We need a petrol-powered airless paint sprayer on a cart, for contractors who paint barns, warehouses and housing blocks where there's no mains power. Two painters should be able to spray from it at once, so I want at least 8 litres a minute, and at least 150 bar for the heavy stuff. They bring their own hoses and guns: 3/8 NPSM threads, rated 227 bar, and whatever goes wrong we must not exceed that. Paint comes out of 20 litre pails about 400 mm deep, both water- and solvent-based, so think about static. When the guns are shut the paint should sit quietly at pressure.

It gets hauled over gravel, up ramps and through site doors, so 650 mm wide at most and no more than 100 kg dry. It rides in vans under a shelf that leaves 850 mm, yet the handle should be at waist height when you're pushing. It also has to carry about 12 kg of hose. The drive should last 2,000 pumping hours, and a painter should be able to change worn pump seals on site with hand tools.

Figure on 600 a year and a factory cost of about $2,500, without a pile of tooling money up front. Use the engine we already buy: four-stroke, 6 kW at 3600 rpm, 1 in shaft with a 1/4 in key, SAE J609 A flange, 6 litre tank, 12 V charging coil good for 3 A. We have a general machine and fabrication shop with gear cutting, grinding and painting. Around us are the usual moulders, platers, heat treaters, stampers, extruders, forges, and foundries for sand, die and investment work.

## Design

## What two guns ask of the engine

I design for 207 bar, which leaves 20 bar under the hoses' rating for a relief valve. At 8 L/min that is 20.7 MPa × 0.133 L/s = 2.8 kW of paint power. The engine gives 6 kW, or 16 N m at 3600 rpm, so power is not the difficulty. The difficulties are slow, strong strokes from a fast engine, stopping them whenever the guns shut, and making the bearings last.

The cart's worst case is a 1 in 3 ramp with hose aboard: 112 kg needs a pull of about 350 N.

## Choices of layout, sized at the brief's limits

| Question | Options | Outcome |
|---|---|---|
| Guns shut | Bypass valve; hydraulic drive; clutch | A bypass puts 2.8 kW into the paint and keeps the packings rubbing. A hydraulic drive at 70% efficiency needs 3.9 kW, plus an oil tank and a cooler for 1.2 kW, against the cost and mass limits. The clutch wins. |
| Pumps | One; two | One pump at 8 L/min loads its crank with twice the force of each of two. Roller life goes with load to the power 10/3, so the same bearings would last a tenth as long. Flow would also stop at each reversal. Two win. |
| Reduction | One stage; two | 25.8 : 1 from 13 teeth of module 2 needs a wheel of 670 mm, wider than the whole machine may be. Two stages win. |
| Handle | Fixed; sliding | A waist-high grip at about 900 mm does not go under 850 mm. Sliding wins. |
| Housings | Die cast; sand cast | A die at an assumed $60,000 adds $100 apiece in the first year. Sand casting wins. |

## Stopping the pumps without stopping the engine

A bought 5 in electromagnetic clutch of 40 N m sits between engine and gearbox. Its 24 W field takes 2 A at 12 V, which the charging coil supplies. A pressure sensor and a knob tell the control board when to switch it. A wave spring (5 mm compressed × 8 N/mm = 40 N) slides the armature 0.4 mm off the rotor. The clutch housing centres on the engine's 41.28 mm pilot.

## From 3600 rpm to 140 crank turns a minute

One 13-tooth pinion drives two 65-tooth wheels. Each wheel's shaft drives a 67-tooth crank gear from 13 teeth. The ratio is 5 × 5.15 = 25.8, so the cranks turn at 140 rpm. The crank gears are 136.8 mm over the tips and stand side by side, which sets the pumps 143 mm apart.

The cranks are timed about 90 degrees apart, so one pump delivers while the other reverses. Each crank needs about 7.17 kN × 25 mm = 179 N m. Together they peak at about 1.41 × 179 / 25.8 = 9.8 N m at the engine, against 16.

## Turning a crank into a straight pull

The connecting rod is 80 mm long and leans up to 18 degrees, so its side force can reach 2.4 kN. A crosshead takes this in a bronze guide, at 2400 / (38 × 33) = 1.9 MPa, and keeps it off the pump's packings. An oil well in the crosshead feeds the wrist bush.

## The pumps

Each pump has a 29 mm bore, a 20 mm rod and a 50 mm stroke. The rod has 48% of the piston's area, so up and down strokes deliver nearly alike. Swept delivery is 2 × 660 mm² × 50 mm × 140 = 9.2 L/min. The upstroke force is 346 mm² × 20.7 MPa = 7.17 kN.

Balls on carbide seats act as valves. The cylinder screws into its iron housing and is locked by a jam nut. One pin joins the rod to the crosshead. At bottom stroke it is punched out backward through a 12 mm hole, so the pump should come off with hand tools.

## Keeping the pressure in, and letting it out

Paint runs from the pumps through a two-piece manifold, a hose, the sensor body and a filter to two outlets. The drain valve branches off ahead of the filter screen, so a blocked screen cannot cut it off. It also opens by itself at 225 bar. That is too close to 227: it must open lower, and the knob's end stop must come down with it, both to be worked out from the valve's overshoot at full flow.

The highest hoop stress I find in the filter is at the base's 4 mm lip: 22.5 × (26² + 22²) / (26² − 22²) = 136 MPa, against about 240 MPa yield. An earth lead, a bonding lead and a conductive hose carry static off the machine. The suction tube hangs on a rubber hose and has no bonding lead yet. It must get one, to the earthed frame, or a spark can light solvent in the pail.

## A cart that fits the van

Two 42 × 2 mm tubes run from the front feet up to the handle's sleeves. The handle slides down 110 mm. Wheels of 305 mm are meant for gravel. Four tube loops serve for lifting.

## Pieces, materials and processes at 600 a year

| Pieces | Material | Process, and what it asks |
|---|---|---|
| Frame tubes, arms, loops, handle, rack | mild steel S235 | bent and welded; straights between bends |
| Deck, cross channel, side angles, control bracket | S235 sheet | laser and press brake; inside radius equal to thickness |
| Axle | S235 | turned |
| Clutch, pinion, drive and control housings, front cover | aluminium A356 | sand cast, milled; draft, 2 mm stock on faces |
| Bearing housings | cast iron | sand cast round one core; guide and thread turned in one chucking |
| Pinion, clusters, gears, hub | 16MnCr5 | turned, hobbed, case hardened, ground; hob run-outs |
| Crankshafts | 16MnCr5 | drop forged, machined, case hardened, ground |
| Connecting rods | 42CrMo4 | drop forged; both eyes finished in one set-up |
| Crossheads, rotor clamp, jam and packing nuts | C45 | turned, milled |
| Bushes, thrust washers | phosphor bronze | turned |
| Pump cylinders | 42CrMo4, nickel plated | turned, milled |
| Pump rods, sleeves | stainless 420 | hardened, ground, hard chromed |
| Piston valves; intake valves | stainless 420; 304 | turned, milled |
| Outlet manifold halves | 11SMnPb30 | milled from flat bar |
| Sensor body | 6063-T6 | sawn from an extrusion |
| Filter base, bowl | 6061-T6 | turned from bar; from a fluted extrusion |
| Inlet manifold, suction tube | stainless 304 | bent; manifold brazed |
| Foot plugs; handle sleeves | TPE; acetal | moulded; turned |
| Spacer; gasket | phenolic laminate; card | milled; die cut |

Bought in: engine, clutch, bearings, wheels, hoses, packings, carbide seats, balls, fittings, sensor, switch, screens and the drain valve.

## Order of assembly

1. Weld and coat the frame.
2. Build the gearbox: bearings, cranks, gears and clusters, then the gasket and pinion housing, then the armature and its spring.
3. Put spacer, clutch housing, clamp, field and rotor on the engine. Gauge the clamp from the flange, which sets the air gap. Screw the gearbox on.
4. Bolt this unit to the cart.
5. Fit each pump with its housing and rod over its crankpin, join the manifold and close the cover.
6. Fit the inlet manifold, control, filter, hoses, handle and wheels.

## Check against the brief

| Target | Verdict |
|---|---|
| 8 L/min | 9.2 swept; to be tested with paint |
| 150 bar | To be tested; the knob's end stop is still set to cut out at 185, and run-on is estimated to reach 207; once lowered, it must still allow 150 |
| Never above 227 bar | Not yet met: relief set at 225; its overshoot is to be tested |
| 3/8 NPSM hoses | Met, two outlets |
| 400 mm pails | Met, 524 mm of straight suction tube |
| Water- and solvent-based paint | Not shown: ketones and aromatics attack the nitrile suction hose and the TPU pressure hose, and ketones the FKM seals; the buyer must name the solvents, and all three materials be chosen to suit |
| Paint quiet when shut; static | Clutch and earthing provided, except on the suction tube; to be tested |
| 650 mm wide | Met, 574 over the tyres |
| Gravel and ramps | To be tested; left standing on a ramp it can roll away or tip, see below |
| Our engine | Met: flange, shaft and key fit, and the field takes 2 A of 3 |
| 100 kg dry | Estimated 88; to be weighed |
| Under 850 mm, waist-high grip | Height met, 815 with the handle down; grip at 904 when out, but pushing tilts the cart, and at 10 degrees the grip drops to 152 + 752 cos 10° − 436 sin 10° = 817. The handle must slide out further, by an amount to be worked out with the axle's move |
| 12 kg of hose | Met for static strength, even full of paint at 15 kg: at most 75 N × 141 mm / 170 mm³ = 62 MPa in each rack arm, or 187 on a bump of 3 g, against 235; fatigue of the welds to the handle's 1.5 mm wall is to be worked out |
| 2,000 pumping hours | Front crank bearing estimated at 2,400 at 185 bar; to be tested |
| Seals changed on site | To be tested |
| $2,500; little tooling | Not costed; served by sand castings, bought bearings, and two like pumps and gear trains; pieces, patterns, dies and the plug mould must be quoted before release |

Weak spots; every change or check named here is still open:

- A full rack makes the cart tippy. I estimate that it goes over backward at 17 degrees empty and at 7 with the hose full of paint, 15 kg. The axle must move back until the cart stands with a full rack at the 10 degrees usual in tilt tests; how far is to be worked out, and tilting it to push will take more effort. It must also get a parking brake. Until then it must be held or chocked on a ramp: the wheels have no brake, and the feet lose their grip before it tips.
- The drive housing has an estimated fatigue margin of only 1.1 at one wall boss. That corner is to be inspected after the first endurance run. Its wall must be thickened first, by an amount to be worked out from the scatter in sand-cast strength.
- The crank room is open below, so dirt can get in. So can fingers: a removable guard must close it round the pump housings, and cover the windows in their fronts, where the crossheads come down.
- The outlet manifold is rigid. Its screw holes allow 1.25 mm of offset, and the untimed threads can use 1.04. Whether the rest covers the machining tolerances is to be worked out, or the holes must grow.
- The sensor body is also the control's lid. The filter's shelf is slotted so that lid and filter slide off together.
- The filter bowl has no spanner flats and must turn by hand. If it sticks when tried with dried paint, it must get flats.
- There is no fuse. The charging coil gives 3 A at most, which the wiring has to bear; its conductor sizes must be fixed for that.

To the buyer: the model that follows does not yet have the new relief setting, suction tube lead, axle position, parking brake, longer handle travel, thicker drive housing, crank guard, hose and seal materials chosen for the solvents, or conductor sizes. All nine hold up its release.

design.py (build123d, millimetres) builds the pieces and their assembly, and ends with product, the parts list, where each made piece names the folder of its shop programs. Its other words: bodies: what moves as one, the first standing still; joins: how the copies of a body hold; joints: a tree, each at 0 in the pose drawn; stops: copies that meet at the end of a range; loops: pins that close a linkage; couples: gears, screws, belts and cables; springs: their two ends; cables: drawn only; order: each copy with the way it comes from, and how far; show: about six seconds of the product at work; bends: pressed aside as the other moves; carries: the load of its use; yearly: how many are made in a year; spec: the ratings, loads, sizes and flows of such a product. Part 1 of 4:

FILE: design.py
"""Gasoline-powered airless paint sprayer: engine, clutch, gearbox and two double-acting pumps on a cart."""
from functools import cache
from itertools import accumulate
from math import acos, asin, atan2, cos, degrees, pi, radians, sin, sqrt, tan

from build123d import *

SIDES = (1, -1)  # copy 1 is on the near side, copy 2 on the far side
STOCK, DRAFT = 2, 1.5  # on castings, whose spot faces are as deep as the stock
PRESS, PLAY = 0.04, 0.04  # on a shaft's diameter, and inside a needle bearing, whose journal is ground to h5
CUP_PRESS, BUSH_PRESS = 0.04, 0.09  # in the hole for a bought cup, bush or pin, and on a turned bush
DOWEL_SLIP = 6.05  # reamed in a housing that slides onto its dowels

# ---- Cart
WHEEL_R, WHEEL_X, HUB_IN, HUB_OUT = 152.5, 245, 205, 256
AXLE_D, STUB_D, AXLE_END, CLIP_X = 25.4, 15.8, 264, 259.4
TUBE_D, TUBE_WALL, TUBE_BEND, TUBE_X, TUBE_TOP = 42, 2, 100, 130, 350
FOOT, KNEE, LEAN_ANGLE, PLUG_CAP = (203, -385, 18.3), (TUBE_X, 184, 280), 22, 25
LOOP_D, LOOP_WALL, LOOP_BEND, LOOP_SEAT = 19, 1.5, 32, 18
LOW_LOOP = [(LOOP_SEAT, 0, 63), (82, 0, 63), (82, 0, 220), (LOOP_SEAT, 0, 220)]
TOP_LOOP = [(6, 0, 104), (139, 0, 104), (139, 0, 296), (TUBE_D / 2 - TUBE_WALL, 0, 296)]  # its lower leg stops the handle, the upper clears the sleeve
ARM_D, ARM_WALL, ARM_BEND, ARM_X, ARM_Z, ARM_KNEE = 30, 2, 60, 110, 440, -180
SHEET, PLATE, ANGLE_T = 3, 4, 6  # each is bent to an inside radius of its own thickness
DECK_Z, DECK_HALF, DECK_DROP, DECK_FRONT, DECK_REAR, DECK_LIP = 380, 128, 70, -118, 199.4, 90
CHANNEL_Y, CHANNEL_W, CHANNEL_H, MOUNT_Z = -341, 50, 30, ARM_Z + ARM_D / 2
ANGLE_Y, ANGLE_L, ANGLE_X, ANGLE_W, ANGLE_H, ANGLE_PITCH, ANGLE_HOLE_Z = -249, 94, 132, 32, 35, 34, 440
HANDLE_D, HANDLE_WALL, HANDLE_BEND, HANDLE_TOP, HANDLE_TRAVEL = 25.4, 1.5, 40, 673, 110
SLEEVE_L, SLEEVE_LIP, SLEEVE_SCREW_Z, BUTTON_D = 76, 4, 330, 8
RACK_D, RACK_BEND, RACK_Z, RACK_REACH, RACK_HORN, RACK_GAP, RACK_BACK = 12, 18, 547, 127, 72, 42, 74

# ---- Drive: stations are measured forward from the engine's face, X across and Y up from its shaft
ENGINE_Y, SHAFT_Z, SHAFT_D, SHAFT_KEY = -105, 514, 25.4, 6.35  # 1 in engine shaft with a 1/4 in key
ENGINE_PCD, PILOT_D, PILOT_L = 92.1, 41.28, 10  # SAE J609 flange A: a 3-5/8 in bolt circle, and a 1-5/8 in pilot that centres the clutch housing
ENGINE_BOLTS, ENGINE_FOOT = [(97, 48), (-97, 48)], 22
SPACER_T, CLUTCH_L, BELL_L, GASKET_T, CASE_L, COVER_L = 3, 100, 90, 1, 108, 35
S_BELL = SPACER_T + CLUTCH_L
S_CASE = S_BELL + BELL_L + GASKET_T
S_COVER, S_PUMP = S_CASE + CASE_L, 296
S_CLAMP, CLAMP_L, CLAMP_D, CLAMP_SLIT, CLAMP_SEAT, CLAMP_NOTCH = 50.5, 25, 64, 2, 10, -15.5  # face 27.5 behind the flange
S_FIELD, FIELD_D, S_ROTOR, S_ARMATURE, CLUTCH_D = 59, 136, 88, 97, 127
AIR_GAP, ARMATURE_T, ROTOR_SINK, S_SPRING, SPRING_L, SPRING_WASHER = 0.4, 6, 6.5, 96, 7, 2
S_PINION, S_HUB, S_BEARING, S_SHOULDER, S_PINION_TEETH = 91, 106, 128, 143, 197
S_JOURNAL, S_WHEEL, S_CLUSTER_TEETH, S_GEAR, S_WEB = 177, 199, 215, 218, 268
FLANGE_D, FLANGE_PCD, FLANGE_T, CLUTCH_FLOOR = 198, 176, 12, 10
FIN_PITCH, FIN_COUNT, SET_SCREW_Z, LEAD_Z, LEAD_ANGLE = 18, 9, 70, 30, 240
CASE_W, CASE_H, CASE_R, CASE_Y, CASE_WALL = 304, 217, 45, 72.5, 6
BOSS_Z, WEB_Z, WEB_T, RIB_Z, RIB_W, FOOT_W = 50, 59, 8, 72, 20, 26  # in the drive housing, from its rear face
PINION_BOSS_Z, PINION_BORE_L, HOB_RUN_OUT = 25, 13, 20  # the pinion's needles stand close to its teeth
BELL_PLATE, BELL_BOSS_Z, END_FLOAT, THRUST_T = 10, 17, 1.8, 1.8
FIRST, SECOND, SPLINE, SHIFT, BACKLASH = (1.25, 13, 65), (2, 13, 67), (2, 20), 0.3, 0.1  # module and teeth: 25.8 to 1
PINION_FACE, WHEEL_FACE, GEAR_FACE, SPLINE_FACE = 20, 16, 24, 14
CLUSTER, CRANK, THROW, ROD_L, ROD_T = (43.5, 22), (71.5, 97), 25, 80, 20
PINION_NEEDLES, CLUSTER_NEEDLES, ROD_NEEDLES = (12, 18, 12), (16, 22, 16), (25, 32, 20)  # bore, outside, length
FRONT_NEEDLES, REAR_NEEDLES, FRONT_LIP = (30, 40, 20), (25, 32, 16), (34, 1.5)  # the front bearing is pressed up to a lip: bore, thickness
SMALL_SEAT, GEAR_SEAT, SMALL_KEY, GEAR_KEY = 20, 28, (6, 6, 14, 3.5), (8, 7, 20, 4)  # DIN 6885 keys: width, height, length, sunk
WEB_L, PIN_SHOULDER, PIN_L, THRUST_BALL, WRIST_D, WRIST_EYE, WRIST_BUSH = 15, 2, 24, 6, 12, 15, 22
WEB_FILLET, PIN_FILLET, THRUST_CHAMFER = 1.5, 1, 1.4  # at the roots of the crank's journal and pin; the washer's chamfer faces the web
GUIDE_D, BUSH_D, GUIDE_Y, THREAD_Y, GUIDE_BACK, GUIDE_FLANGE = 38, 43, (-16, 45), (-100, -80), 30, 14
LINK_TOP, LINK_PIN, LINK_FOOT, PUMP_PIN = 14, 26, 35, 9.5  # the foot stays 25 above the packing nut
WELL, WELL_DEPTH, OIL_HOLE, OIL_Z = (28, WRIST_BUSH + 0.4, 5), 13, 2, -4  # the link's oil well, which is filled with the cover off
PIN_EXIT, EXIT_D, EXIT_Z = (0, CRANK[1] - THROW - ROD_L - LINK_PIN), 12, 40  # at bottom stroke the pump pin is punched out backward, and drops

# ---- Pump: heights from the cylinder's lower end
PUMP_Y, PUMP_Z, PUMP_D, PUMP_L, FLATS, FLAT_Z = ENGINE_Y - S_PUMP, 251, 51, 183, 45, (57, 89)
BORE, PLUNGER, SLEEVE_D, SLEEVE_Z, CHAMBER_D, THROAT_D, THROAT_Z, PORT_Z = 29, 20, 36, (29, 116), 27, 30, (151, 168), 131
PLUNGER_L, PLUNGER_PIN, PISTON_FLANGE, PISTON_PACKING, PISTON_TOP, PLUNGER_ROOM, PLUNGER_PORT = 184, 175, 8, 14, 16, 30, 20
PISTON_NECK, PISTON_HEX, PLUNGER_COLLAR, PLUNGER_CROSS, BALL_PLAY = 21, (24, 5), 16, 7, 0.6
INTAKE_RING, PISTON_RING, SEAT_CONE, SEAT_PRESS, INTAKE_TOP = (12.5, 20, 6), (7.5, 13, 4), 2, 0.02, 1  # carbide seats: bore, outside, height
INTAKE_BALL, PISTON_BALL, STOP_PIN_Z, INTAKE_END, INTAKE_RING_Z, SLEEVE_RING_Z, JAM_T = 20, 13, 24, -63, 17, 8, 12
MOUNT, INTAKE, GLAND, PISTON, BOWL = (46, 1.5875), (42, 1.5), (36, 1.5), (18, 1.5), (40, 1.5)  # threads; the mount is 1-13/16-16 UN
PIPE_38, PIPE_34, SENSOR = (17.1, 1.411), (26.4, 1.814), (10, 1)  # 3/8 and 3/4 NPSM; M10x1
PORT, DRAIN_PORT = (16.7, 1.337), (13.2, 1.337)
PORT_DEPTH, STUD_IN, PASSAGE, PISTON_THREAD = 12, 10, 9, 13  # a stud is 12 long (ISO 1179), of which its seal takes 2
SEAL, SEAL_SEAT, PUMP_SEAT, BASE_SEAT = (17.3, 23.8, 2), 26, 22.3, 27.3  # a G3/8 bonded seal; its spot face, and how far that lies from the axis
BLOCK_W, BLOCK_H, FRONT_T, REAR_T, BLOCK_PORT, BLOCK_RING = 48, 46, 24, 36, 12, (17, 1.5)
BLOCK_FLOAT = 8.5  # holes for M6: the halves may meet 1.25 off, and half a turn of pump and nipple is 1.04
U_D, U_WALL, U_BEND, U_Z, U_TOP, SPIGOT_D, SOCKET_YAW, SOCKET_PITCH = 25.4, 1.5, 48, 94, 170, 19, 35, 35
SOCKET_D, SOCKET_L, SOCKET_BORE, SOCKET_MOUTH, SOCKET_FLOOR, BARB_PLUG, BARB_END = 53, 53, 44, 46, 36, 12, 86
UNION_WASHER, UNION_GAP, EASY_GROOVE = (18, 26, 3), 2.4, 1.65  # the groove is for the O-rings that are turned by hand
HOSE_D, HOSE_WALL, SUCTION_D, SUCTION_WALL, SUCTION_BEND, DRAIN_D = 48, 5.5, 38, 2, 57, 9.5
STRAINER_THREAD, STRAINER_LAP = (SUCTION_D, 1.5), 14
SUCTION = [(165, -240, 348), (165, -240, 88.5), (201, 241, 530)]  # stowed, its bend on the frame tube; in use the hose lets it into the pail
HOSE_RUN = [(-70, -510, 240), (-18, -536, 370), (82, -505, 483), (168, -455, 538), (197, -368, 522), (174, -273, 435)]

# ---- Control and filter, on the far side
CONTROL_Y, CONTROL_Z, CONTROL_W, CONTROL_H, CONTROL_L, CONTROL_WALL, CONTROL_FLOOR = -189, 504, 148, 100, 62, 4.5, 5
SINK_T, SINK_BOSS, SINK_PORT, SINK_FINS = 6, 31, (-24, 16), (1, 11, 21, 33)
SWITCH_AT, KNOB_AT, GLAND_AT, GUARD_T, GUARD_W, GUARD_H = (-47, 26), (35, 30), (-25, 30), 2, 30, 30
BOARD_W, BOARD_H, BOARD_T, BOARD_Y, BOARD_GAP = 100, 42, 1.6, 11, 6
FILTER_Y, FILTER_D, FILTER_PORT, FILTER_FLOOR, BASE_H, BOWL_L, BOWL_NECK, BOWL_ROOM, FLUTES = -330, 52, 25, 37, 61, 149, 22, 133, 16
SHELF_Y, SHELF_END, SHELF_SLOT, BASE_D, SCREEN_D, RISER = (-360, -298), -244, 22, 60, 18, 13.5
SCREEN_SPRING = (24, 28, 16)  # bore, outside, fitted length


def polar(r, angle):
    return r * cos(radians(angle)), r * sin(radians(angle))


def both(*points):
    return [(side * x, y) for x, y in points for side in SIDES]


# ---- Hole patterns
ENGINE_HOLES = [polar(ENGINE_PCD / 2, 45 + 90 * k) for k in range(4)]
FLANGE_HOLES = [polar(FLANGE_PCD / 2, 45 + 90 * k) for k in range(4)]
FLANGE_DOWELS, SET_ANGLES = both((FLANGE_PCD / 2, 0)), [FIN_PITCH / 2 + 90 * k for k in range(4)]
ROTOR_HOLES, CLAMP_HOLES = both((9, 20), (9, -20)), [(-22, 6.5), (-22, 18.5)]
CASE_HOLES, CASE_DOWELS, LONG_HOLE = [*both((129, -13), (141, 45), (129, 158)), (0, 170)], both((141, 28)), (0, -36)
COVER_HOLES = both((93, 162), (132, 14))
GUIDE_HOLES, GUIDE_DOWELS, GUIDE_EARS = both((39, 47), (39, -4)), both((39, -21)), both((46, -56))
RIB_HOLES, RIB_DOWELS = ([(side * CRANK[0] + x, y) for side in SIDES for x, y in holes] for holes in (GUIDE_HOLES, GUIDE_DOWELS))
GEAR_HOLES = [polar(41, 30 + 60 * k) for k in range(6)]
BLOCK_HOLES, FILTER_HOLES = both((15, 16), (15, -16)), [(20, 8), (20, -8)]
SINK_HOLES, BOARD_HOLES, CONTROL_HOLES = both((65, 41), (65, -41)), both((45, 16), (45, -16)), [*both((45, -30)), (-15, 0)]
ANGLE_HOLES = [ANGLE_Y + k * ANGLE_PITCH for k in (-1, 0, 1)]

# ---- Places that follow from the sizes
LEAN = Pos(0, *KNEE[1:]) * Rot(-LEAN_ANGLE, 0, 0)  # Z runs up the handle
HANDLE_WAY = Vector(0, *polar(1, 90 - LEAN_ANGLE))
HANDLE_FOOT = TOP_LOOP[0][2] + LOOP_D / 2 + HANDLE_TRAVEL
BUTTON_Z, WASHER_Z = TUBE_TOP + SLEEVE_LIP + BUTTON_D / 2, TUBE_TOP - SLEEVE_L - SHEET
STOP_Z = WASHER_Z - 2.5
HANDLE = [(TUBE_X, 0, HANDLE_FOOT), (TUBE_X, 0, HANDLE_TOP), (-TUBE_X, 0, HANDLE_TOP), (-TUBE_X, 0, HANDLE_FOOT)]
HORN_Y, HORN_Z = -RACK_REACH - RACK_HORN * HANDLE_WAY.Y, RACK_Z + RACK_HORN * HANDLE_WAY.Z
RACK_HALF = [(TUBE_X, -HANDLE_D / 2, RACK_Z), (TUBE_X, -RACK_REACH, RACK_Z), (TUBE_X, HORN_Y, HORN_Z), (RACK_GAP, HORN_Y, HORN_Z),
             (RACK_GAP, -RACK_REACH, RACK_Z), (RACK_GAP, 0, RACK_Z), (RACK_GAP, 0, RACK_Z + RACK_BACK)]
RACK = RACK_HALF + [(-x, y, z) for x, y, z in reversed(RACK_HALF)]
ARM = [(0, 0, 0), (0, ARM_KNEE, ARM_Z - WHEEL_R), (0, CHANNEL_Y + CHANNEL_W / 2, ARM_Z - WHEEL_R)]
ARM_WAY = Vector(ARM[1]).normalized()
LEG_WAY = (Vector(KNEE) - Vector(FOOT)).normalized()
LEG_SLOPE, LEG_SPLAY = asin(LEG_WAY.Z), degrees(atan2(-LEG_WAY.X, LEG_WAY.Y))
LEG_AT_AXLE = Vector(FOOT) - LEG_WAY * (FOOT[1] / LEG_WAY.Y)
U_TUBE = [(CRANK[0], 0, U_TOP - U_Z), (CRANK[0], 0, 0), (-CRANK[0], 0, 0), (-CRANK[0], 0, U_TOP - U_Z)]
SOCKET_WAY = Vector(*polar(cos(radians(SOCKET_PITCH)), -90 - SOCKET_YAW), sin(radians(SOCKET_PITCH)))
SOCKET = Plane((0, PUMP_Y, U_Z), z_dir=SOCKET_WAY).location
SUCTION_WAY = (Vector(SUCTION[2]) - Vector(SUCTION[1])).normalized()
SKEW = degrees(asin(BLOCK_PORT / CRANK[0]))  # each pump's outlet aims at its own half of the manifold
MANIFOLD = Pos(0, PUMP_Y, PUMP_Z + PORT_Z) * Rot(0, 0, SKEW)
FRONT_HALF, REAR_HALF = MANIFOLD * Rot(90, 0, 0), MANIFOLD * Rot(0, 0, 180) * Rot(90, 0, 0)
BLOCK_FACE = CRANK[0] * cos(radians(SKEW)) - BLOCK_W / 2
BRACKET_X = -ANGLE_X - PLATE
CONTROL = Plane((BRACKET_X, CONTROL_Y, CONTROL_Z), (0, -1, 0), (-1, 0, 0)).location
SINK = CONTROL * Pos(0, 0, CONTROL_L)
BOARD = SINK * Pos(0, BOARD_Y, -BOARD_GAP) * Rot(0, 180, 0)
FILTER_X, SHELF_Z = BRACKET_X - CONTROL_L - SINK_PORT[1], CONTROL_Z + SINK_PORT[0] - FILTER_PORT
FILTER = Pos(FILTER_X, FILTER_Y, SHELF_Z)
BOWL_Z = BASE_H - BOWL_NECK
ELBOW_REACH, ELBOW_FACE = 17, 15
INTAKE_SEAT = INTAKE_TOP + INTAKE_BALL / sqrt(2) - INTAKE_RING[0] / 2 - SEAT_CONE  # the balls' centres, on 90 degree seats
PISTON_SEAT = PISTON_TOP + PISTON_BALL / sqrt(2) - PISTON_RING[0] / 2 - SEAT_CONE
INTAKE_LIFT, PISTON_LIFT = STOP_PIN_Z - 2 - INTAKE_BALL / 2 - INTAKE_SEAT, PLUNGER_ROOM - PISTON_BALL / 2 - PISTON_SEAT


def station(s, x=0, y=0, turn=0):
    """A place on the drive: Z points forward, Y up."""
    return Pos(x, ENGINE_Y - s, SHAFT_Z + y) * Rot(90, 0, 0) * Rot(0, 0, turn)


def engine_shaft(s):
    """Turned so that the clamp's screws face the holes under the clutch housing."""
    return station(s, turn=180)


def aimed(point, way):
    return Plane(Vector(point), z_dir=Vector(way)).location


def leg(side):
    """Z runs up the frame tube from its foot, X outward."""
    way = Vector(side * LEG_WAY.X, LEG_WAY.Y, LEG_WAY.Z)
    return Plane((side * FOOT[0], *FOOT[1:]), (side * LEG_WAY.Y, -LEG_WAY.X, 0), way).location


def post(side, z=0):
    """Z runs up the frame tube from its knee, X outward."""
    return LEAN * Pos(side * TUBE_X, 0, z) * Rot(0, 0, 90 - 90 * side)


def stub(side, x):
    return Pos(side * x, 0, WHEEL_R) * Rot(0, 90 * side, 0)


def frame_run(side):
    return [(leg(side) * Pos(0, 0, PLUG_CAP)).position, post(side).position, post(side, TUBE_TOP).position]


def meshed(angle, line, stage, near):
    """The angle, next to `near`, at which a wheel meshes with its pinion; `line` leads from pinion to wheel."""
    pitch = 360 / stage[2]
    exact = line + 180 + pitch / 2 - (angle - line) * stage[1] / stage[2]
    return exact + pitch * round((near - exact) / pitch)


CLUSTER_TURN = {s: meshed(0, degrees(atan2(CLUSTER[1], s * CLUSTER[0])), FIRST, 0) for s in SIDES}
CRANK_TURN = {s: meshed(CLUSTER_TURN[s], degrees(atan2(CRANK[1] - CLUSTER[1], s * (CRANK[0] - CLUSTER[0]))), SECOND, -90 + 45 * s) for s in SIDES}
CRANK_PIN = {s: polar(THROW, CRANK_TURN[s]) for s in SIDES}
ROD_LEAN = {s: -degrees(asin(CRANK_PIN[s][0] / ROD_L)) for s in SIDES}
WRIST_Y = {s: CRANK[1] + CRANK_PIN[s][1] - ROD_L * cos(radians(ROD_LEAN[s])) for s in SIDES}


def cluster(side, s):
    return station(s, side * CLUSTER[0], CLUSTER[1], CLUSTER_TURN[side])


def crank(side, s):
    return station(s, side * CRANK[0], CRANK[1], CRANK_TURN[side])


def rod(side):
    return station(S_PUMP - ROD_T / 2, side * CRANK[0], WRIST_Y[side], ROD_LEAN[side])


def guide(side):
    return station(S_PUMP, side * CRANK[0])


def link(side, z=0):
    return Pos(side * CRANK[0], PUMP_Y, SHAFT_Z + WRIST_Y[side] + z)


def plunger(side, z=0):
    return link(side, z - LINK_PIN - PLUNGER_PIN)


def pump(side, z=0):
    """X points along the outlet."""
    return Pos(side * CRANK[0], PUMP_Y, PUMP_Z + z) * Rot(0, 0, SKEW + 90 + 90 * side)


def control_wall(at, side=1):
    """On the drafted top (1) or bottom (-1) wall of the control housing, Z outward."""
    return Pos(0, side * CONTROL_H / 2, CONTROL_L + STOCK) * Rot(-side * (90 + DRAFT), 0, 0) * Pos(at[0], side * (CONTROL_L + STOCK - at[1]))


def filter_port(angle):
    """Z points out of the port."""
    return Rot(0, 0, angle) * Pos(BASE_SEAT, 0, FILTER_PORT) * Rot(0, 90, 0)


def radial(angle, r, z):
    return Rot(0, 0, angle) * Pos(r, 0, z) * Rot(0, 90, 0)


# ---- Features, each used inside a BuildPart
CUT, BASED, HUNG = Mode.SUBTRACT, (Align.CENTER, Align.CENTER, Align.MIN), (Align.CENTER, Align.CENTER, Align.MAX)
COARSE = {3: 0.5, 4: 0.7, 5: 0.8, 6: 1, 8: 1.25, 10: 1.5}
PIPE_DRILLS = {PORT: 15.25, DRAIN_PORT: 11.8}


def turned(*profile, mode=Mode.ADD):
    """Revolves a profile of (diameter, z) points."""
    revolve(Face(Wire.make_polygon([(d / 2, 0, z) for d, z in profile])), Axis.Z, mode=mode)


def rounds(d, z0, z1, places=((0, 0),), mode=Mode.ADD):
    with Locations(*[(x, y, min(z0, z1)) for x, y in places]):
        Cylinder(d / 2, abs(z1 - z0), align=BASED, mode=mode)


def drilled(d, depth, *mouths):
    """Holes that go in against the Z of each mouth."""
    with Locations(*mouths):
        Cylinder(d / 2, depth, align=HUNG, mode=CUT)


def sized(thread):
    """Diameter, pitch and tap drill."""
    d, pitch = thread if isinstance(thread, tuple) else (thread, COARSE[thread])
    return d, pitch, PIPE_DRILLS.get(thread, round(d - pitch, 1))

def tapped(thread, depth, *mouths):
    d, pitch, drill = sized(thread)
    drilled(d, depth, *mouths)
    drilled(drill, depth + 3 * pitch, *mouths)


def on(z, places, up=1):
    return [Pos(x, y, z) * Rot(90 - 90 * up, 0, 0) for x, y in places]


def flat(points, r=0):
    """A polygon as a face, its corners rounded."""
    face = Face(Wire.make_polygon(points))
    face = face if face.normal_at().Z > 0 else -face
    return face.fillet_2d(r, face.vertices()) if r else face


def oblong(w, h, r, x=0, y=0):
    return flat([(x - w / 2, y - h / 2), (x + w / 2, y - h / 2), (x + w / 2, y + h / 2), (x - w / 2, y + h / 2)], r)


def disc(d, x=0, y=0):
    return Face(Wire.make_circle(d / 2, Plane((x, y, 0))))


def slot(a, b, w):
    middle, run = (Vector(a) + Vector(b)) / 2, Vector(b) - Vector(a)
    with BuildSketch() as outline, Locations(middle):
        SlotCenterToCenter(run.length, w, degrees(atan2(run.Y, run.X)))
    return outline.face()


def prism(face, z0, z1, draft=0, mode=Mode.ADD, at=Location()):
    """The face drawn from z0 to z1, narrowing by the draft."""
    base = Pos(0, 0, z0) * face if z1 > z0 else -(Pos(0, 0, z0) * face)
    solid = extrude(base, abs(z1 - z0), taper=draft, mode=Mode.PRIVATE)
    add(at * solid, mode=mode)


def polygon(flats, count=6):
    return flat([polar(flats / 2 / cos(pi / count), 360 / count * (k + 0.5)) for k in range(count)])


def curve(*points, ends=None):
    points = [Vector(p) for p in points]
    run = [0, *accumulate((b - a).length for a, b in zip(points, points[1:]))]
    return Edge.make_spline(points, ends, parameters=run, scale=False)


def swept(path, d, wall=None):
    """A rod along the path, or a tube sewn from its two skins and two ends."""
    start, end = (aimed(path @ t, path % t) for t in (0, 1))
    if wall:
        ring = disc(d) - disc(d - 2 * wall)
        skins = [face for wire in ring.wires() for face in Shell.sweep(start * wire, path).faces()]
        add(Solid(Shell([*skins, (start * ring).face(), (end * ring).face()])).fix())
    else:
        sweep(start * disc(d), path)


def bent(points, radius, d, wall=None):
    with BuildLine() as run:
        FilletPolyline(*points, radius=radius)
    swept(run.wire(), d, wall)


def gear(module, teeth, shift=0, backlash=BACKLASH):
    """A 20 degree involute outline with a tooth on +X."""
    pitch, pressure = module * teeth / 2, radians(20)
    base, root, tip = pitch * cos(pressure), pitch - module * (1.25 - shift), pitch + module * (1 + shift)

    def half(r):
        roll = acos(min(base / r, 1))
        return degrees((pi / 2 + 2 * shift * tan(pressure) - backlash / module) / teeth + tan(pressure) - pressure - tan(roll) + roll)

    low, step = max(base, root), 360 / teeth
    radii, edges = [low + (tip - low) * f for f in (0, 0.1, 0.3, 0.6, 1)], []
    for a in (k * step for k in range(teeth)):
        for way in SIDES:
            edges.append(curve(*[polar(r, a + way * half(r)) for r in radii]))
            if root < base:
                edges.append(Edge.make_line(polar(root, a + way * half(root)), polar(base, a + way * half(root))))
        edges.append(Edge.make_three_point_arc(polar(tip, a - half(tip)), polar(tip, a), polar(tip, a + half(tip))))
        edges.append(Edge.make_three_point_arc(polar(root, a + half(root)), polar(root, a + step / 2), polar(root, a + step - half(root))))
    face = Face(Wire(edges))
    return face if face.normal_at().Z > 0 else -face


def tip_d(module, teeth, shift=0):
    return module * (teeth + 2 + 2 * shift)


def keyway_top(seat, key):
    return seat / 2 + key[1] - key[3] + 0.3


def keyed_bore(seat, key, length):
    rounds(seat, 0, length, mode=CUT)
    prism(oblong(keyway_top(seat, key), key[0], 0, keyway_top(seat, key) / 2), 0, length, mode=CUT)


def key_place(seat, key, z):
    """The floor of a keyseat on +X, Z outward and X along the shaft."""
    return radial(0, seat / 2 - key[3], z)


def key_outline(key):
    return slot(((key[0] - key[2]) / 2, 0), ((key[2] - key[0]) / 2, 0), key[0])


def folded(points, t, length, at):
    """Sheet on a centre line, with an inside radius of t, drawn along the Z of `at`."""
    with BuildSketch() as section:
        with BuildLine():
            FilletPolyline(*points, radius=1.5 * t)
        trace(line_width=t)
    prism(section.face(), -length / 2, length / 2, at=at)


ALONG_X, ALONG_Y = Plane.YZ.location, Plane.XZ.location  # sketches in (y, z) and in (x, z)


# ---- Cart
def frame_holes(side):
    """Each is (diameter, mouth, through one wall only)."""
    loops = [(LOOP_D + 0.2, place * radial(0, TUBE_D / 2, z), True) for place, loop in ((leg(side), LOW_LOOP), (post(side), TOP_LOOP)) for _, _, z in loop[1:3]]
    return [*loops, (3.5, post(side) * radial(90, TUBE_D / 2, SLEEVE_SCREW_Z), False)]


def make_frame_tube(side):
    with BuildPart() as tube:
        bent(frame_run(side), TUBE_BEND, TUBE_D, TUBE_WALL)
        for d, mouth, one in frame_holes(side):
            drilled(d, TUBE_D / 2 if one else TUBE_D, mouth)
    return tube.part


def make_loop(points):
    with BuildPart() as loop:
        bent(points, LOOP_BEND, LOOP_D, LOOP_WALL)
    return loop.part


def make_axle():
    half = [(AXLE_D, HUB_IN - 0.3), (STUB_D, HUB_IN - 0.3), (STUB_D, CLIP_X), (12, CLIP_X), (12, CLIP_X + 1.35), (STUB_D, CLIP_X + 1.35),
            (STUB_D, AXLE_END - 1), (STUB_D - 2, AXLE_END), (0, AXLE_END)]
    with BuildPart() as axle:
        turned(*half, *[(d, -z) for d, z in reversed(half)])
    return axle.part


def make_axle_lug():
    def edge(u):
        return u, LEG_AT_AXLE.Z - WHEEL_R - TUBE_D / 2 / cos(LEG_SLOPE) + u * tan(LEG_SLOPE)

    with BuildPart() as lug:
        prism(flat([edge(-42), (-18, -22), (20, -22), edge(48)], 3), -PLATE / 2, PLATE / 2)
        rounds(AXLE_D + 1, -PLATE, PLATE, mode=CUT)
    return lug.part


def make_arm():
    with BuildPart() as arm:
        bent(ARM, ARM_BEND, ARM_D, ARM_WALL)
        drilled(AXLE_D, ARM_D, radial(0, ARM_D / 2, 0))
    return arm.part


def make_gusset():
    under = Vector(0, -ARM_WAY.Z, ARM_WAY.Y) * (ARM_D / 2)
    low, high = (ARM_WAY * s + under for s in (255, 295))
    top = ARM_Z - WHEEL_R - ARM_D / 2
    with BuildPart() as gusset:
        prism(flat([(low.Y, low.Z), (high.Y, high.Z), (-220, top), (-300, top), (-300, top - 8)]), -PLATE / 2, PLATE / 2)
    return gusset.part


def deck_side():
    """The side flange below its bend, in (y, z): it lies on the arm and ends on the frame tube."""
    top, bottom, seam = -2 * SHEET, -DECK_DROP, 46
    rear = DECK_REAR - seam * tan(radians(LEAN_ANGLE))
    return [(DECK_FRONT, top), (DECK_FRONT, -38), (DECK_FRONT + 16, bottom), (rear - 10, bottom), (rear, top - seam), (DECK_REAR, top)]


DECK_SLOTS, LIP_DROP = [((x, -55), (x, -30)) for x in (-60, 60)], 36


def make_deck():
    mid, length = SHEET / 2, DECK_REAR - DECK_FRONT
    with BuildPart() as deck:
        folded([(mid - DECK_HALF, -DECK_DROP), (mid - DECK_HALF, -mid), (DECK_HALF - mid, -mid), (DECK_HALF - mid, -DECK_DROP)], SHEET, length,
               Pos(0, DECK_FRONT + length / 2) * ALONG_Y)
        prism(flat([*deck_side(), (DECK_REAR, 1), (DECK_FRONT, 1)]), -DECK_HALF, DECK_HALF, mode=Mode.INTERSECT, at=ALONG_X)
        folded([(DECK_FRONT + 5, -mid), (DECK_FRONT - 3 * mid, -mid), (DECK_FRONT - 3 * mid, -LIP_DROP)], SHEET, 2 * DECK_LIP, ALONG_X)
        drilled(11, SHEET, *on(0, ENGINE_BOLTS))
        for a, b in DECK_SLOTS:
            prism(slot(a, b, 24), -SHEET, 0, mode=CUT)
    return deck.part


def make_channel():
    y, mid = (CHANNEL_W - SHEET) / 2, SHEET / 2
    with BuildPart() as channel:
        folded([(-y, -CHANNEL_H), (-y, -mid), (y, -mid), (y, -CHANNEL_H)], SHEET, 2 * DECK_HALF, ALONG_X)
        drilled(11, SHEET, *on(0, both((ARM_X, 0))))
    return channel.part


def make_side_angle():
    mid = ANGLE_T / 2
    with BuildPart() as angle:
        folded([(-ANGLE_W, mid), (-mid, mid), (-mid, ANGLE_T - ANGLE_H)], ANGLE_T, ANGLE_L, ALONG_Y)
        drilled(6, ANGLE_T, *[Pos(0, y - ANGLE_Y) * radial(0, 0, ANGLE_HOLE_Z - MOUNT_Z) for y in ANGLE_HOLES])
    return angle.part


def make_plug():
    bore = TUBE_D - 2 * TUBE_WALL
    with BuildPart() as plug:
        turned((0, 0), (TUBE_D - 0.9, 0), (TUBE_D, PLUG_CAP), (bore + 1, PLUG_CAP), (bore + 0.5, PLUG_CAP + 18), (bore - 5, PLUG_CAP + 18),
               (bore - 6.5, 4), (0, 4))
        fillet(plug.edges().filter_by_position(Axis.Z, 0, 4).filter_by(GeomType.CIRCLE), 2)
    return plug.part


HANDLE_HOLES = [(d, Pos(side * TUBE_X, 0) * radial(angle, HANDLE_D / 2, z), one) for side in SIDES
                for d, angle, z, one in ((BUTTON_D + 0.5, 90 + 90 * side, BUTTON_Z, True), (5, 90, STOP_Z, False))]


def make_handle():
    with BuildPart() as handle:
        bent(HANDLE, HANDLE_BEND, HANDLE_D, HANDLE_WALL)
        for d, mouth, one in HANDLE_HOLES:
            drilled(d, HANDLE_D / 2 if one else HANDLE_D, mouth)
    return handle.part


def make_rack():
    with BuildPart() as rack:
        bent(RACK, RACK_BEND, RACK_D)
    return rack.part


def sleeve_blank():
    """The cone at its lower end presses the button in as the handle is pulled out."""
    bore, d = HANDLE_D + 0.3, TUBE_D - 2 * TUBE_WALL - 0.3
    with BuildPart() as sleeve:
        turned((bore, 10 - SLEEVE_L), (32, -SLEEVE_L), (d - 2, -SLEEVE_L), (d, 2 - SLEEVE_L), (d, 0), (TUBE_D + 2, 0), (TUBE_D + 2, SLEEVE_LIP),
               (bore, SLEEVE_LIP))
    return sleeve.part


def make_handle_sleeve():
    with BuildPart() as sleeve:
        add(sleeve_blank())
        drilled(4.3, TUBE_D, radial(90, TUBE_D / 2, SLEEVE_SCREW_Z - TUBE_TOP))
    return sleeve.part


def make_handle_washer():
    with BuildPart() as washer:
        rounds(34, 0, SHEET)
        rounds(HANDLE_D + 0.6, 0, SHEET, mode=CUT)
    return washer.part


# ---- Clutch
def make_spacer():
    with BuildPart() as spacer:
        rounds(ENGINE_PCD + 6, 0, SPACER_T)
        rounds(22, 0, SPACER_T, ENGINE_HOLES)
        rounds(ENGINE_PCD - 22, 0, SPACER_T, mode=CUT)
        drilled(9, SPACER_T, *on(SPACER_T, ENGINE_HOLES))
    return spacer.part


PILOT_CORE = 36


def clutch_room():
    front, step, floor = CLUTCH_L + STOCK, S_FIELD - SPACER_T + STOCK, CLUTCH_FLOOR + STOCK
    with BuildPart() as room:
        turned((0, -STOCK), (PILOT_CORE, -STOCK), (PILOT_CORE + 0.7, floor), (116, floor), (120, floor + 2), (123, step), (FIELD_D - 5.5, step),
               (FIELD_D - 3.5, front), (0, front))
    return room.part


@cache
def clutch_casting():
    neck, front = CLUTCH_L - FLANGE_T, CLUTCH_L + STOCK
    with BuildPart() as fin:
        with BuildSketch(Plane.XY.offset(neck + 1)):
            add(oblong(22, 7.5, 2, 83))
        with BuildSketch(Plane.XY.offset(8)):
            add(oblong(18, 4, 1.5, 73))
        loft()
        rounds(FIELD_D - 12, 0, front, mode=CUT)
    with BuildPart() as casting:
        turned((0, -STOCK), (133, -STOCK), (136, 40), (151, 52), (154, neck), (FLANGE_D - 0.7, neck), (FLANGE_D, front), (0, front))
        with PolarLocations(0, FIN_COUNT, FIN_PITCH, FIN_PITCH * FIN_COUNT):
            add(fin.part)
        add(clutch_room(), mode=CUT)
    return casting.part


LEAD_PORT = radial(LEAD_ANGLE, 68, LEAD_Z)  # for the gland of the field's leads
KEY_HOLES = [Pos(-x, 0) * radial(270, 78, S_CLAMP - SPACER_T + z) for x, z in CLAMP_HOLES]  # the clamp is locked through these, at its depth


def make_clutch_housing():
    neck = CLUTCH_L - FLANGE_T
    with BuildPart() as housing:
        add(clutch_casting())
        rounds(2 * FLANGE_D, 0, CLUTCH_L, mode=Mode.INTERSECT)
        rounds(FIELD_D + 0.2, S_FIELD - SPACER_T, CLUTCH_L, mode=CUT)
        rounds(PILOT_D, 0, CLUTCH_L, mode=CUT)
        rounds(16, CLUTCH_FLOOR, CLUTCH_FLOOR + STOCK, ENGINE_HOLES, CUT)
        rounds(9, 0, CLUTCH_FLOOR, ENGINE_HOLES, CUT)
        rounds(16, neck, neck + STOCK, FLANGE_HOLES, CUT)
        rounds(9, neck, CLUTCH_L, FLANGE_HOLES, CUT)
        drilled(DOWEL_SLIP, 8, *on(CLUTCH_L, FLANGE_DOWELS))
        drilled(6, 12, *[radial(a, 79, SET_SCREW_Z) for a in SET_ANGLES])
        drilled(12, 10, LEAD_PORT)
        drilled(8, 26, *KEY_HOLES)
    return housing.part


ENGINE_KEY = (SHAFT_KEY, SHAFT_KEY, 43, 3.6)


CLAMP_MOUTHS = [Pos(x, 0) * radial(90, CLAMP_SEAT, z) for x, z in CLAMP_HOLES]


def make_clamp():
    with BuildPart() as clamp:
        rounds(CLAMP_D, 0, CLAMP_L)
        keyed_bore(SHAFT_D, ENGINE_KEY, CLAMP_L)
        prism(oblong(CLAMP_D, CLAMP_SLIT, 0, -CLAMP_D / 2), 0, CLAMP_L, mode=CUT)
        prism(oblong(40, 40, 0, CLAMP_NOTCH - 20, CLAMP_SEAT + 20), 0, CLAMP_L, mode=CUT)
        drilled(6.6, CLAMP_SEAT, *CLAMP_MOUTHS)
        drilled(6, CLAMP_D, *CLAMP_MOUTHS)
        tapped(6, 15, *on(CLAMP_L, ROTOR_HOLES))
    return clamp.part


def make_hub():
    length = S_BEARING - S_HUB
    with BuildPart() as hub:
        prism(gear(*SPLINE), 0, SPLINE_FACE)
        rounds(32, SPLINE_FACE, length)
        keyed_bore(SMALL_SEAT, SMALL_KEY, length)
    return hub.part


# ---- Gearbox, packed with grease
def case_outline(inset=0):
    return oblong(CASE_W - 2 * inset, CASE_H - 2 * inset, CASE_R - inset, 0, CASE_Y)


def wall_boss(place, w):
    """A screw boss that runs out into the nearest wall of the gearbox."""
    x, y = place
    reach_x, reach_y = CASE_W / 2 - CASE_R, CASE_H / 2 - CASE_R
    way = Vector(x - max(-reach_x, min(reach_x, x)), y - max(CASE_Y - reach_y, min(CASE_Y + reach_y, y))).normalized()
    return slot(place, Vector(place) + way * 20, w)


BELL_BORES = [(both(CRANK), REAR_NEEDLES[1], REAR_NEEDLES[2] + END_FLOAT), (both(CLUSTER), CLUSTER_NEEDLES[1], CLUSTER_NEEDLES[2] + END_FLOAT)]
CASE_BORES = [(both(CRANK), FRONT_NEEDLES[1], RIB_Z - BOSS_Z - FRONT_LIP[1], BOSS_Z),
              (both(CLUSTER), CLUSTER_NEEDLES[1], CLUSTER_NEEDLES[2] + END_FLOAT, BOSS_Z), ([(0, 0)], PINION_NEEDLES[1], PINION_BORE_L, PINION_BOSS_Z)]
BOSS_WALL, BALL_BEARING, RING_GROOVE = 7, (25, 52, 15), (55, 2.15)  # 6205; DIN 472 groove


@cache
def bell_casting():
    back, front = BELL_L - BELL_PLATE, BELL_L + STOCK
    with BuildPart() as casting:
        prism(case_outline(), front, back, DRAFT)
        turned((0, -STOCK), (FLANGE_D, -STOCK), (FLANGE_D + 5, front), (0, front))
        turned((0, -STOCK), (FLANGE_D - 12, -STOCK), (FLANGE_D - 16, back - 4), (FLANGE_D - 24, back), (0, back), mode=CUT)
        for x, y in FLANGE_HOLES + FLANGE_DOWELS:
            prism(slot((x, y), (1.02 * x, 1.02 * y), 21), back, -STOCK, 1.5)
        for places, d, depth in BELL_BORES:
            for x, y in places:
                prism(slot((x, y), (0.9 * x, 0.9 * y), d + 2 * BOSS_WALL), back, BELL_L - depth - 6, 2)
        prism(disc(20, *LONG_HOLE), back, back - 18, 2)
        prism(disc(68), back, BELL_BOSS_Z, DRAFT)
        prism(disc(46), BELL_BOSS_Z, front, 2, CUT)
    return casting.part


def make_pinion_housing():
    back, seat = BELL_L - BELL_PLATE, S_BEARING - S_BELL
    with BuildPart() as housing:
        add(bell_casting())
        rounds(2 * CASE_W, 0, BELL_L, mode=Mode.INTERSECT)
        for places, d, depth in BELL_BORES:
            drilled(d - CUP_PRESS, depth, *on(BELL_L, places))
        rounds(BALL_BEARING[1], 0, seat + BALL_BEARING[2], mode=CUT)
        rounds(RING_GROOVE[0], seat - RING_GROOVE[1], seat, mode=CUT)
        rounds(16, back, back + STOCK, CASE_HOLES, CUT)
        rounds(9, back, BELL_L, CASE_HOLES, CUT)
        rounds(6, back, BELL_L, CASE_DOWELS, CUT)
        tapped(8, 20, *on(BELL_L, [LONG_HOLE]))
        tapped(8, 17, *on(0, FLANGE_HOLES, -1))
        drilled(6, 9, *on(0, FLANGE_DOWELS, -1))
    return housing.part


def make_gasket():
    with BuildPart() as opening:
        prism(case_outline(CASE_WALL + 0.5), 0, GASKET_T)
        for place in CASE_HOLES + CASE_DOWELS:
            prism(wall_boss(place, 20), 0, GASKET_T, mode=CUT)
        rounds(20, 0, GASKET_T, [LONG_HOLE], CUT)
    with BuildPart() as gasket:
        prism(case_outline(), 0, GASKET_T)
        rounds(20, 0, GASKET_T, [LONG_HOLE])
        add(opening.part, mode=CUT)
        rounds(9, 0, GASKET_T, [*CASE_HOLES, LONG_HOLE], CUT)
        rounds(6.5, 0, GASKET_T, CASE_DOWELS, CUT)
    return gasket.part


RIBS = [((x, top), (x, low)) for (x, top), (_, low) in zip(RIB_HOLES[0:2] + RIB_HOLES[4:6], RIB_DOWELS)]
FOOT_Y, FOOT_Z = MOUNT_Z - SHAFT_Z, ENGINE_Y - CHANNEL_Y - S_CASE


def pin_pockets(grow):
    """Behind each pump pin, open below."""
    return [oblong(2 * EXIT_D + 2 * grow, 4 * EXIT_D + 2 * grow, 9 + grow, side * CRANK[0], PIN_EXIT[1] - EXIT_D) for side in SIDES]


@cache
def gear_room(stock):
    with BuildPart() as room:
        prism(case_outline(CASE_WALL), -STOCK, WEB_Z, DRAFT)
        fillet(room.edges().group_by(Axis.Z)[-1], 4)
        for place in CASE_HOLES + CASE_DOWELS:
            prism(wall_boss(place, 23), WEB_Z, -STOCK, DRAFT, CUT)
        prism(disc(23, *LONG_HOLE), WEB_Z, -STOCK, DRAFT, CUT)
        prism(slot((0, 0), LONG_HOLE, 12), WEB_Z, PINION_BOSS_Z + STOCK, DRAFT, CUT)  # a rib ties the pinion's boss to the long screw's
        for pocket in pin_pockets(CASE_WALL):
            prism(pocket, WEB_Z, EXIT_Z - CASE_WALL, DRAFT, CUT)
        for (x, top), low in RIBS:
            prism(disc(RIB_W + 2, x, top), WEB_Z, BOSS_Z + 2, 3, CUT)
            prism(slot(low, (x, GUIDE_HOLES[2][1]), RIB_W + 2), WEB_Z, BOSS_Z + 2, 3, CUT)
        for places, d, _, mouth in CASE_BORES:
            for x, y in places:
                prism(disc(d + 2 * BOSS_WALL, x, y), WEB_Z, mouth - stock, 3, CUT)
        for x, y in both(CRANK):  # the heavy bosses are cored
            prism(disc(FRONT_LIP[0] - 4, x, y), BOSS_Z - stock, RIB_Z + stock, 2)
    return room.part

def case_casting(stock):
    front, web = CASE_L + STOCK, WEB_Z + WEB_T
    with BuildPart() as crank_room:
        prism(case_outline(CASE_WALL + 2.5), front, web, DRAFT)
        fillet(crank_room.edges().group_by(Axis.Z)[0], 3)
        prism(oblong(250, 60, 4, 0, -40), front, web, DRAFT)  # the pumps' housings pass here
        for pocket in pin_pockets(0):
            prism(pocket, web, EXIT_Z, 3)
        prism(disc(PINION_NEEDLES[1]), web, PINION_BOSS_Z + PINION_BORE_L + CASE_WALL, 3)  # the pinion's boss is hollow behind its bearing
        for place in COVER_HOLES:
            prism(wall_boss(place, 15), web, front, DRAFT, CUT)
        for top, low in RIBS:
            prism(slot(top, low, RIB_W), web, RIB_Z + stock, 3, CUT)
        for places, d, *_ in CASE_BORES[:2]:
            for x, y in places:
                prism(disc(d + 2 * BOSS_WALL, x, y), web, RIB_Z + stock, 3, CUT)
    with BuildPart() as casting:
        prism(case_outline(), -STOCK, front, DRAFT)
        prism(disc(22, *LONG_HOLE), -STOCK, web, DRAFT)
        for x, y in both((ARM_X, FOOT_Y + 12)):
            prism(oblong(FOOT_W, 32, 4, x, y), -STOCK, web, DRAFT)
        add([gear_room(stock), crank_room.part], mode=CUT)
    return casting.part


def make_drive_housing():
    web = WEB_Z + WEB_T
    with BuildPart() as housing:
        add(case_casting(0))
        prism(oblong(2 * CASE_W, CASE_W, 0, 0, FOOT_Y + CASE_W / 2), 0, CASE_L, mode=Mode.INTERSECT)
        for places, d, depth, mouth in CASE_BORES:
            drilled(d - CUP_PRESS, depth, *on(mouth, places, -1))
        rounds(FRONT_LIP[0], BOSS_Z, RIB_Z, both(CRANK), CUT)
        tapped(8, 18, *on(0, CASE_HOLES, -1))
        drilled(6, 8, *on(0, CASE_DOWELS, -1))
        rounds(9, 0, web, [LONG_HOLE], CUT)
        rounds(16, web - STOCK, web, [LONG_HOLE], CUT)
        rounds(10, BOSS_Z, RIB_Z, RIB_HOLES, CUT)
        drilled(6, 8, *on(RIB_Z, RIB_DOWELS))
        tapped(5, 16, *on(CASE_L, COVER_HOLES))
        tapped(10, 20, *[Pos(side * ARM_X, FOOT_Y, FOOT_Z) * Rot(90, 0, 0) for side in SIDES])
    return housing.part


COVER_SEAT, COVER_INSET, COVER_WALL, COVER_LEAN = COVER_L - 4, 2.6, 4.5, 10


@cache
def cover_room():
    with BuildPart() as room:
        prism(case_outline(COVER_INSET + COVER_WALL), -STOCK, COVER_L - COVER_WALL - 1, COVER_LEAN)
        fillet(room.edges().group_by(Axis.Z)[-1], 3)
        prism(oblong(250, 40, 4, 0, -42), -STOCK, 16, 3)
        for place in COVER_HOLES:
            prism(wall_boss(place, 15), COVER_L, -STOCK, 2, CUT)
    return room.part


def cover_casting():
    with BuildPart() as casting:
        prism(case_outline(COVER_INSET), -STOCK, COVER_L, COVER_LEAN)
        fillet(casting.edges().group_by(Axis.Z)[-1], 8)
        prism(oblong(244, 166, 24, 0, CASE_Y), COVER_L, COVER_L - 1, 30, CUT)  # the label's panel
        add(cover_room(), mode=CUT)
    return casting.part


def make_cover():
    with BuildPart() as cover:
        add(cover_casting())
        split(bisect_by=Plane.XY)
        rounds(5.5, 0, COVER_L, COVER_HOLES, CUT)
        rounds(10, COVER_SEAT, COVER_L, COVER_HOLES, CUT)
    return cover.part


PINION_L, CLUSTER_L = S_CASE + PINION_BOSS_Z + PINION_NEEDLES[2] - S_PINION, S_CASE + BOSS_Z + CLUSTER_NEEDLES[2] - S_JOURNAL
HUB_KEY_Z, WHEEL_KEY_Z, GEAR_KEY_Z = (S_HUB + S_BEARING) / 2 - S_PINION, S_WHEEL + WHEEL_FACE / 2 - S_JOURNAL, S_GEAR + GEAR_FACE / 2 - S_JOURNAL


BEARING_SEAT = BALL_BEARING[0] + 0.012  # m5


def pinion_blank():
    hub, bearing, shoulder, teeth = (s - S_PINION for s in (S_HUB, S_BEARING, S_SHOULDER, S_PINION_TEETH))
    seat, tip, journal, ring = SMALL_SEAT + PRESS, tip_d(*FIRST[:2], SHIFT), PINION_NEEDLES[0], S_SPRING - SPRING_WASHER - S_PINION
    with BuildPart() as blank:
        turned((0, 0), (19, 0), (19.8, 0.4), (19.8, ring - 1.3), (19, ring - 1.3), (19, ring), (19.8, ring), (19.8, hub - 1), (seat, hub), (seat, bearing),
               (BEARING_SEAT, bearing), (BEARING_SEAT, shoulder), (30, shoulder), (30, teeth - HOB_RUN_OUT), (13.5, teeth - HOB_RUN_OUT), (13.5, teeth),
               (tip, teeth), (tip, teeth + PINION_FACE), (journal, teeth + PINION_FACE), (journal, PINION_L - 1), (10, PINION_L), (0, PINION_L))
    return blank.part


def hobbed(stage, z0, z1):
    prism(disc(2 * tip_d(*stage[:2])) - gear(*stage[:2], SHIFT), z0, z1, mode=CUT)


def make_pinion():
    with BuildPart() as pinion:
        add(pinion_blank())
        hobbed(FIRST, S_PINION_TEETH - S_PINION, S_PINION_TEETH - S_PINION + PINION_FACE)
        prism(key_outline(SMALL_KEY), 0, 5, mode=CUT, at=key_place(SMALL_SEAT, SMALL_KEY, HUB_KEY_Z))
    return pinion.part


CLUSTER_TEETH = (S_CLUSTER_TEETH - S_JOURNAL, S_CASE + BOSS_Z - 1 - S_JOURNAL)


def cluster_blank():
    journal, seat, tip, (start, end) = CLUSTER_NEEDLES[0], SMALL_SEAT + PRESS, tip_d(*SECOND[:2], SHIFT), CLUSTER_TEETH
    with BuildPart() as blank:
        turned((0, 0), (14, 0), (journal, 1), (journal, start - 19), (18, start - 19), (seat, start - 18), (seat, start), (tip, start), (tip, end),
               (journal, end), (journal, CLUSTER_L - 1), (14, CLUSTER_L), (0, CLUSTER_L))
        drilled(THRUST_BALL, THRUST_BALL - 1.5, *on(0, [(0, 0)], -1), Pos(0, 0, CLUSTER_L))
    return blank.part


def make_cluster_shaft():
    with BuildPart() as shaft:
        add(cluster_blank())
        hobbed(SECOND, *CLUSTER_TEETH)
        prism(key_outline(SMALL_KEY), 0, 5, mode=CUT, at=key_place(SMALL_SEAT, SMALL_KEY, WHEEL_KEY_Z))
    return shaft.part


def make_cluster_wheel():
    with BuildPart() as wheel:
        prism(gear(FIRST[0], FIRST[2], -SHIFT), 0, WHEEL_FACE)
        keyed_bore(SMALL_SEAT, SMALL_KEY, WHEEL_FACE)
    return wheel.part


def make_crank_gear():
    with BuildPart() as wheel:
        prism(gear(SECOND[0], SECOND[2], -SHIFT), 0, GEAR_FACE)
        keyed_bore(GEAR_SEAT, GEAR_KEY, GEAR_FACE)
        rounds(22, 0, GEAR_FACE, GEAR_HOLES, CUT)
    return wheel.part


WEB_START, WEB_W, PIN_COLLAR = S_WEB - S_JOURNAL, 42, 30


def crank_shank():
    seat, shoulder = S_GEAR - S_JOURNAL, S_GEAR + GEAR_FACE - S_JOURNAL
    rear, front = REAR_NEEDLES[0], FRONT_NEEDLES[0]
    with BuildPart() as shank:
        turned((0, 0), (23, 0), (rear, 1), (rear, seat - 1), (26.5, seat - 1), (GEAR_SEAT + PRESS, seat), (GEAR_SEAT + PRESS, shoulder), (front, shoulder),
               (front, WEB_START), (0, WEB_START))
    return shank.part


def make_crankshaft():
    face = WEB_START + WEB_L
    with BuildPart() as shaft:
        add(crank_shank())
        prism(slot((0, 0), (THROW, 0), WEB_W), WEB_START, face)
        rounds(PIN_COLLAR, face, face + PIN_SHOULDER, [(THROW, 0)])
        rounds(ROD_NEEDLES[0], face, face + PIN_L, [(THROW, 0)])
        chamfer(shaft.edges().sort_by(Axis.Z)[-1], 1)
        for z, r in ((WEB_START, WEB_FILLET), (face, PIN_FILLET), (face + PIN_SHOULDER, PIN_FILLET)):
            fillet(shaft.edges().filter_by(GeomType.CIRCLE).filter_by_position(Axis.Z, z - 0.1, z + 0.1).sort_by(SortBy.RADIUS)[0], r)
        prism(key_outline(GEAR_KEY), 0, 5, mode=CUT, at=key_place(GEAR_SEAT, GEAR_KEY, GEAR_KEY_Z))
    return shaft.part


def make_thrust_washer():
    bore = FRONT_NEEDLES[0] + 0.3
    with BuildPart() as washer:
        turned((bore, 0), (50, 0), (50, THRUST_T), (bore + 2 * THRUST_CHAMFER, THRUST_T), (bore, THRUST_T - THRUST_CHAMFER))
    return washer.part


def rod_forging(stock):
    mid = ROD_T / 2
    with BuildPart() as forging:
        for way in SIDES:
            prism(oblong(15, ROD_L, 0, 0, ROD_L / 2), mid, mid + 5.5 * way, 7)
            prism(slot((0, 20), (0, ROD_L - 28), 7), mid + 5.5 * way, mid + 3 * way, 25, CUT)
            for d, y in ((24, 0), (45, ROD_L)):
                prism(disc(d, 0, y), mid, mid + (mid + stock) * way, 7)
    return forging.part


ROD_OILER, BUSH_OILER = radial(270, 13, ROD_T / 2), radial(270, WRIST_EYE / 2 + 1, WRIST_BUSH / 2)  # in line, under the oil in the link's well


def make_connecting_rod():
    with BuildPart() as conrod:
        add(rod_forging(0))
        rounds(WRIST_EYE, 0, ROD_T, mode=CUT)
        rounds(ROD_NEEDLES[1] - CUP_PRESS, 0, ROD_T, [(0, ROD_L)], CUT)
        drilled(OIL_HOLE, 13, ROD_OILER)
    return conrod.part


def wrist_blank():
    d, bore = WRIST_EYE + PRESS, WRIST_D + 0.1  # pressed in, the bore closes by 0.035, and runs 0.05 free on the m6 pin
    with BuildPart() as blank:
        turned((bore, 0), (d - 0.6, 0), (d, 1), (d, WRIST_BUSH), (bore, WRIST_BUSH))
    return blank.part


def make_wrist_bush():
    with BuildPart() as bush:
        add(wrist_blank())
        drilled(OIL_HOLE, WRIST_EYE / 2, BUSH_OILER)
    return bush.part


LINK_SOCKET = PLUNGER_L - PLUNGER_PIN - LINK_PIN + 1


def link_blank():
    d, socket = GUIDE_D - 0.08, PLUNGER + 0.2
    with BuildPart() as blank:
        turned((0, LINK_TOP), (d - 2, LINK_TOP), (d, LINK_TOP - 1), (d, -19), (32, -21), (32, 0.9 - LINK_PIN), (29, 0.9 - LINK_PIN), (29, -0.9 - LINK_PIN),
               (32, -0.9 - LINK_PIN), (32, -LINK_FOOT), (socket, -LINK_FOOT), (socket, LINK_SOCKET), (0, LINK_SOCKET))
    return blank.part
